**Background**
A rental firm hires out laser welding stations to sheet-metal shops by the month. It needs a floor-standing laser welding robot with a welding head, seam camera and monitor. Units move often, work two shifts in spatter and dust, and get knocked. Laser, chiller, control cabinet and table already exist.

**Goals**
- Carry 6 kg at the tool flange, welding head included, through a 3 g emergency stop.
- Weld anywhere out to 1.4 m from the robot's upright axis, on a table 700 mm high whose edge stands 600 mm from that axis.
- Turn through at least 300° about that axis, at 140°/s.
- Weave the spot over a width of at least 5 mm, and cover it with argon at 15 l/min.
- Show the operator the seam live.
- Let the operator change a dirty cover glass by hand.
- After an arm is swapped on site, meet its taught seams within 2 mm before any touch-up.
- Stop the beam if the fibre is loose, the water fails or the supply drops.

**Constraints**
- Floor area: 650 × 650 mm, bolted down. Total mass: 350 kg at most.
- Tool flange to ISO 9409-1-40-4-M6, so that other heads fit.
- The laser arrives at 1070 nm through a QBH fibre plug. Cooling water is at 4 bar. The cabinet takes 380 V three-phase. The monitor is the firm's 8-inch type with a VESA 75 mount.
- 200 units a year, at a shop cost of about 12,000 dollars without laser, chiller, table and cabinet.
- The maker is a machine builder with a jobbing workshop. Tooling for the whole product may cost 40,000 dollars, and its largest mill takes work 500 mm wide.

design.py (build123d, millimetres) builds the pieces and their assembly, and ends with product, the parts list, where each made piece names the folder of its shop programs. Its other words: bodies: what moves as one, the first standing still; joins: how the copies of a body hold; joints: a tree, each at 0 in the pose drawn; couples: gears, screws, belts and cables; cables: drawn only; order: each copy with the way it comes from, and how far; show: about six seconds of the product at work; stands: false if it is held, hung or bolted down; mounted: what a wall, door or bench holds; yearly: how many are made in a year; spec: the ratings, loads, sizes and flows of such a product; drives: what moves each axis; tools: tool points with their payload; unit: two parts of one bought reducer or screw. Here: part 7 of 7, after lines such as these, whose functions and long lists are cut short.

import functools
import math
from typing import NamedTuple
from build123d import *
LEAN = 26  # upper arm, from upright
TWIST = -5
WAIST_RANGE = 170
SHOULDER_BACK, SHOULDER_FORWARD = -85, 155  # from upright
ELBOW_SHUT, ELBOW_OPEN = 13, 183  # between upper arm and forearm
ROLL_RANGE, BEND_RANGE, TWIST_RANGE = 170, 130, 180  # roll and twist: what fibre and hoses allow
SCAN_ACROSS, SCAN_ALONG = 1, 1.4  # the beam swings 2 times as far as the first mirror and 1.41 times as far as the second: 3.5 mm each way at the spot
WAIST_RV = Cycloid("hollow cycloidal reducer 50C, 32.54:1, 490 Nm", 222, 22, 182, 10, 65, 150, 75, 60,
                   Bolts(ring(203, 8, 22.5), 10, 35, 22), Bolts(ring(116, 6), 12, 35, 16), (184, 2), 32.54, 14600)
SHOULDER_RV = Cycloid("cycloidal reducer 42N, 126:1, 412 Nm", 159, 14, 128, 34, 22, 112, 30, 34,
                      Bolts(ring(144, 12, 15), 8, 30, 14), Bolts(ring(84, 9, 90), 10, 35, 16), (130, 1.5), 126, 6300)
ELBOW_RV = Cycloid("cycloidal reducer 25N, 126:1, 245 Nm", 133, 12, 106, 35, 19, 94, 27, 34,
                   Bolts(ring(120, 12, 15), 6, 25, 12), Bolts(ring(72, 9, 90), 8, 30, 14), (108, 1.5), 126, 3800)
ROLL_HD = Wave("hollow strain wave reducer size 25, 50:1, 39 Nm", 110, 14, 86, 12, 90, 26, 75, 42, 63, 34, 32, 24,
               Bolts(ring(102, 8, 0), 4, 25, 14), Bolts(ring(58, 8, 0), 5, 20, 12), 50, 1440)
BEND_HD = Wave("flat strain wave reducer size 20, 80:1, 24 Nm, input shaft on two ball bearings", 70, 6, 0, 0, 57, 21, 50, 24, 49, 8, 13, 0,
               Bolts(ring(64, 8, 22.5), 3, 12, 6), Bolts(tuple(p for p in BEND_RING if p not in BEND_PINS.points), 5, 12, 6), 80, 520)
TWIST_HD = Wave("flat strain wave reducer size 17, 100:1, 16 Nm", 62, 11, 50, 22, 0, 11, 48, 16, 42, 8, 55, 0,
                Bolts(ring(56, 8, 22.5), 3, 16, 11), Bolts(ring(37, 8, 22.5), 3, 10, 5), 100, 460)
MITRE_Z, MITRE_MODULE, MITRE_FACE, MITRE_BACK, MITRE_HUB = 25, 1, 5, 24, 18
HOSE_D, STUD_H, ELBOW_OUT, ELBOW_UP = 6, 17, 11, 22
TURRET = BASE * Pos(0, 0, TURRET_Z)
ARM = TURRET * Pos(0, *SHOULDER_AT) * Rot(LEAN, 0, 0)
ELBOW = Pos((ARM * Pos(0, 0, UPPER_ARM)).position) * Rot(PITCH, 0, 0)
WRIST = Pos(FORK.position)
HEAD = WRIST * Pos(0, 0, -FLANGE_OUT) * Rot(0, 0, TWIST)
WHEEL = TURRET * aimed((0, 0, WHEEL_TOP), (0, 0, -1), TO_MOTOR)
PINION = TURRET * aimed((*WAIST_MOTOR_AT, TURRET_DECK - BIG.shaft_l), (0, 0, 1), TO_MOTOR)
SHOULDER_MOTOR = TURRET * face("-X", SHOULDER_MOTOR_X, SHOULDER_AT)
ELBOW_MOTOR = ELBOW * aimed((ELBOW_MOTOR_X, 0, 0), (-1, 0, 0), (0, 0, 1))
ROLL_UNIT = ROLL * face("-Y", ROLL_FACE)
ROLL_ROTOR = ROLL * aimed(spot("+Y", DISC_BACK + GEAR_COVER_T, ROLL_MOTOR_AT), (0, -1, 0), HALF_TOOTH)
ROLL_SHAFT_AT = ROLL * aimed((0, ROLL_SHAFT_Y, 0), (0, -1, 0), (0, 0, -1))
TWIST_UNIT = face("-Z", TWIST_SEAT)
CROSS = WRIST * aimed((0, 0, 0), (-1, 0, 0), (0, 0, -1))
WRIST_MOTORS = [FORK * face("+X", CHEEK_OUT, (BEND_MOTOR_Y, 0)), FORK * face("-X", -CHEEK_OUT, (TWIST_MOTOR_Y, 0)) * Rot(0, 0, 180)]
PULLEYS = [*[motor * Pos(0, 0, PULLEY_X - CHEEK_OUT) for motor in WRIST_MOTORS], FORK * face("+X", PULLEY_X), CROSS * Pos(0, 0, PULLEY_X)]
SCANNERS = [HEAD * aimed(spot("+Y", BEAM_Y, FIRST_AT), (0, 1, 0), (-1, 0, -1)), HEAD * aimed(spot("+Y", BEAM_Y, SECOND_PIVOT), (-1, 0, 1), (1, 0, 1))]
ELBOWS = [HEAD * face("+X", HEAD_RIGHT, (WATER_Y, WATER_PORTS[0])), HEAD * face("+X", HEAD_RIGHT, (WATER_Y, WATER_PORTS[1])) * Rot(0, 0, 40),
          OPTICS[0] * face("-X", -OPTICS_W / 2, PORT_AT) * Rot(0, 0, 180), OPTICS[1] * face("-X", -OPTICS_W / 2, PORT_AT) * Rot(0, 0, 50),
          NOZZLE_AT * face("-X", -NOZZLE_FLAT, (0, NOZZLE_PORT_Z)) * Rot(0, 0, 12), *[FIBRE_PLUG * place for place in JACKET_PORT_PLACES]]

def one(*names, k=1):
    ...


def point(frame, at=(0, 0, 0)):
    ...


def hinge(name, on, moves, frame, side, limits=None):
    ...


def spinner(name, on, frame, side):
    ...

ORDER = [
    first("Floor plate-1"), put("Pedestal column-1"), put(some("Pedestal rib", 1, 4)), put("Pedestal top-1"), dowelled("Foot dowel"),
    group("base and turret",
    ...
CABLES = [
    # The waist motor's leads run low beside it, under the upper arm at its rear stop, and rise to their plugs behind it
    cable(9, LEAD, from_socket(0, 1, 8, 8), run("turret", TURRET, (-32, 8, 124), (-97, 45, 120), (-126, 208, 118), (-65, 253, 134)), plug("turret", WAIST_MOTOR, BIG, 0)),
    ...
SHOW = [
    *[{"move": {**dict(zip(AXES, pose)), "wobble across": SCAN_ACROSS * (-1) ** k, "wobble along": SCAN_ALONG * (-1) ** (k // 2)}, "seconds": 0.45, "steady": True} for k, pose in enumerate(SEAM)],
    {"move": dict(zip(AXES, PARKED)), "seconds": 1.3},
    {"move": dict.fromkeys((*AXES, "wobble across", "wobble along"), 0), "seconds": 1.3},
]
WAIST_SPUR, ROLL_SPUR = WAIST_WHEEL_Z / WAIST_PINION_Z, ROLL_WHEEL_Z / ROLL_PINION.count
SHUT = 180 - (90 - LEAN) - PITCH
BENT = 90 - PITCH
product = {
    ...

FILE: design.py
    # Each range is that of its axis alone. Together they would let the arm meet its own base and pedestal, and the head's optics meet the fork, which the controller's zones forbid:
    # from the welding pose they hold the twist to -98 and +130, and the bend to -80.
    # Each of these angles holds with the other axis in that pose; the limits for both together have still to be worked out.
    "joints": [
        hinge("waist", "ground", "turret", TURRET, "+Z", (-WAIST_RANGE, WAIST_RANGE)),
        hinge("shoulder", "turret", "upper arm", ARM, "+X", (SHOULDER_BACK - LEAN, SHOULDER_FORWARD - LEAN)),
        hinge("elbow", "upper arm", "elbow", ELBOW, "+X", (SHUT - ELBOW_OPEN, SHUT - ELBOW_SHUT)),
        hinge("roll", "elbow", "forearm", ROLL_UNIT, "+Z", (-ROLL_RANGE, ROLL_RANGE)),
        hinge("bend", "forearm", "wrist", WRIST, "+X", (-BEND_RANGE - BENT, BEND_RANGE - BENT)),
        hinge("twist", "wrist", "head", HEAD, "+Z", (-TWIST_RANGE - TWIST, TWIST_RANGE - TWIST)),
        hinge("wobble across", "head", "first mirror", SCANNERS[0], "+Z", (-SCAN_ACROSS, SCAN_ACROSS)),
        hinge("wobble along", "head", "second mirror", SCANNERS[1], "+Z", (-SCAN_ALONG, SCAN_ALONG)),
        spinner("waist input", "turret", WHEEL, "-Z"), spinner("waist rotor", "turret", PINION, "+Z"),
        spinner("shoulder rotor", "turret", SHOULDER_MOTOR, "-Z"), spinner("elbow rotor", "elbow", ELBOW_MOTOR, "-Z"),
        spinner("roll input", "elbow", ROLL_SHAFT_AT, "+Z"), spinner("roll rotor", "elbow", ROLL_ROTOR, "+Z"),
        spinner("bend input", "forearm", PULLEYS[2], "+Z"), spinner("bend rotor", "forearm", WRIST_MOTORS[0], "+Z"),
        spinner("twist input", "wrist", WRIST * TWIST_UNIT, "-Z"), spinner("cross shaft", "wrist", CROSS * Pos(0, 0, MITRE_BACK), "+Z"), spinner("twist rotor", "forearm", WRIST_MOTORS[1], "+Z"),
    ],
    "couples": [
        {"follows": "waist input", "drive": "waist", "ratio": -WAIST_RV.ratio, "between": ["Waist reducer centre gear-1", "Waist reducer carrier-1"], "unit": True},
        {"follows": "waist rotor", "drive": "waist input", "ratio": -WAIST_SPUR, "between": ["Waist pinion-1", "Waist wheel-1"]},
        {"follows": "shoulder rotor", "drive": "shoulder", "ratio": SHOULDER_RV.ratio, "between": ["Shoulder reducer input-1", "Shoulder reducer carrier-1"], "unit": True},
        {"follows": "elbow rotor", "drive": "elbow", "ratio": -ELBOW_RV.ratio, "between": ["Elbow reducer input-1", "Elbow reducer carrier-1"], "unit": True},
        {"follows": "roll input", "drive": "roll", "ratio": -ROLL_HD.ratio, "between": ["Roll wave generator-1", "Roll flexspline-1"], "unit": True},
        {"follows": "roll rotor", "drive": "roll input", "ratio": -ROLL_SPUR, "between": ["Roll pinion-1", "Roll shaft-1"]},
        {"follows": "bend input", "drive": "bend", "ratio": -BEND_HD.ratio, "between": ["Bend wave generator-1", "Bend flexspline-1"], "unit": True},
        {"follows": "bend rotor", "drive": "bend input", "between": ["Pulley-1", "Pulley-3"], "belt": "Bend belt-1"},
        {"follows": "twist input", "drive": "twist", "ratio": -TWIST_HD.ratio, "between": ["Twist wave generator-1", "Twist flexspline-1"], "unit": True},
        {"follows": "cross shaft", "drive": "twist input", "ratio": 1, "between": ["Mitre gear-1", "Mitre gear-2"]},
        # The cross shaft rides in the wrist: this motor also turns with the bend, and the controller makes up for it
        {"follows": "twist rotor", "drive": "cross shaft", "between": ["Pulley-2", "Pulley-4"], "belt": "Twist belt-1"},
    ],
    # Rated: the motor's torque times the ratio times 0.8 (cycloidal) or 0.7 (strain wave) and 0.97 for a spur pair, or the reducer's rating if that is less.
    # The 6 kg on the flange include the head's 4.7: at full stretch the shoulder then holds about 340 N m and needs 370 more to speed up, which its peak covers.
    "drives": [
        {"joint": "waist", "by": one("Big motor stator", "Big motor rotor"), "rated": 460, "peak": 1225, "speed": 140, "brake": True},
        {"joint": "shoulder", "by": one("Big motor stator", "Big motor rotor", k=2), "rated": 412, "peak": 1029, "speed": 160, "brake": True},
        {"joint": "elbow", "by": one("Elbow motor stator", "Elbow motor rotor"), "rated": 241, "peak": 612, "speed": 170, "brake": True},
        {"joint": "roll", "by": one("Roll motor stator", "Roll motor rotor"), "rated": 27, "peak": 80, "speed": 450, "brake": True},
        {"joint": "bend", "by": one("Wrist motor stator", "Wrist motor rotor"), "rated": 17.9, "peak": 51, "speed": 375, "brake": True},
        {"joint": "twist", "by": one("Wrist motor stator", "Wrist motor rotor", k=2), "rated": 16, "peak": 37, "speed": 275, "brake": True, "with": "bend"},
        {"joint": "wobble across", "by": one("Scanner", "Scanner mirror"), "rated": 0.006, "peak": 0.02, "speed": 3000},
        {"joint": "wobble along", "by": one("Scanner", "Scanner mirror", k=2), "rated": 0.006, "peak": 0.02, "speed": 3000},
    ],
    "tools": [{"on": "Tool flange-1", "at": point(HEAD), "payload_kg": 6}],
    "cables": CABLES,
    "order": ORDER,
    "show": SHOW,
    "stands": False,
    "mounted": ["Floor plate-1"],
    "spec": {"grams": 298000, "mates": [["Tool flange-1", "PCD 40"], ["Monitor holder-1", "VESA 75"]],
             "loads": [{"on": "Head bracket-1", "newtons": 180, "way": [0, 0, -1]}],  # the rated 6 kg in an emergency stop of 3 g
             "flows": [{"of": "water", "bar": 4, "bore": 2, "in": point(ELBOWS[a], (0, ELBOW_UP - 4, ELBOW_OUT)), "out": point(ELBOWS[b], (0, ELBOW_UP - 4, ELBOW_OUT))}
                       for a, b in ((0, 1), (5, 6))]},
}
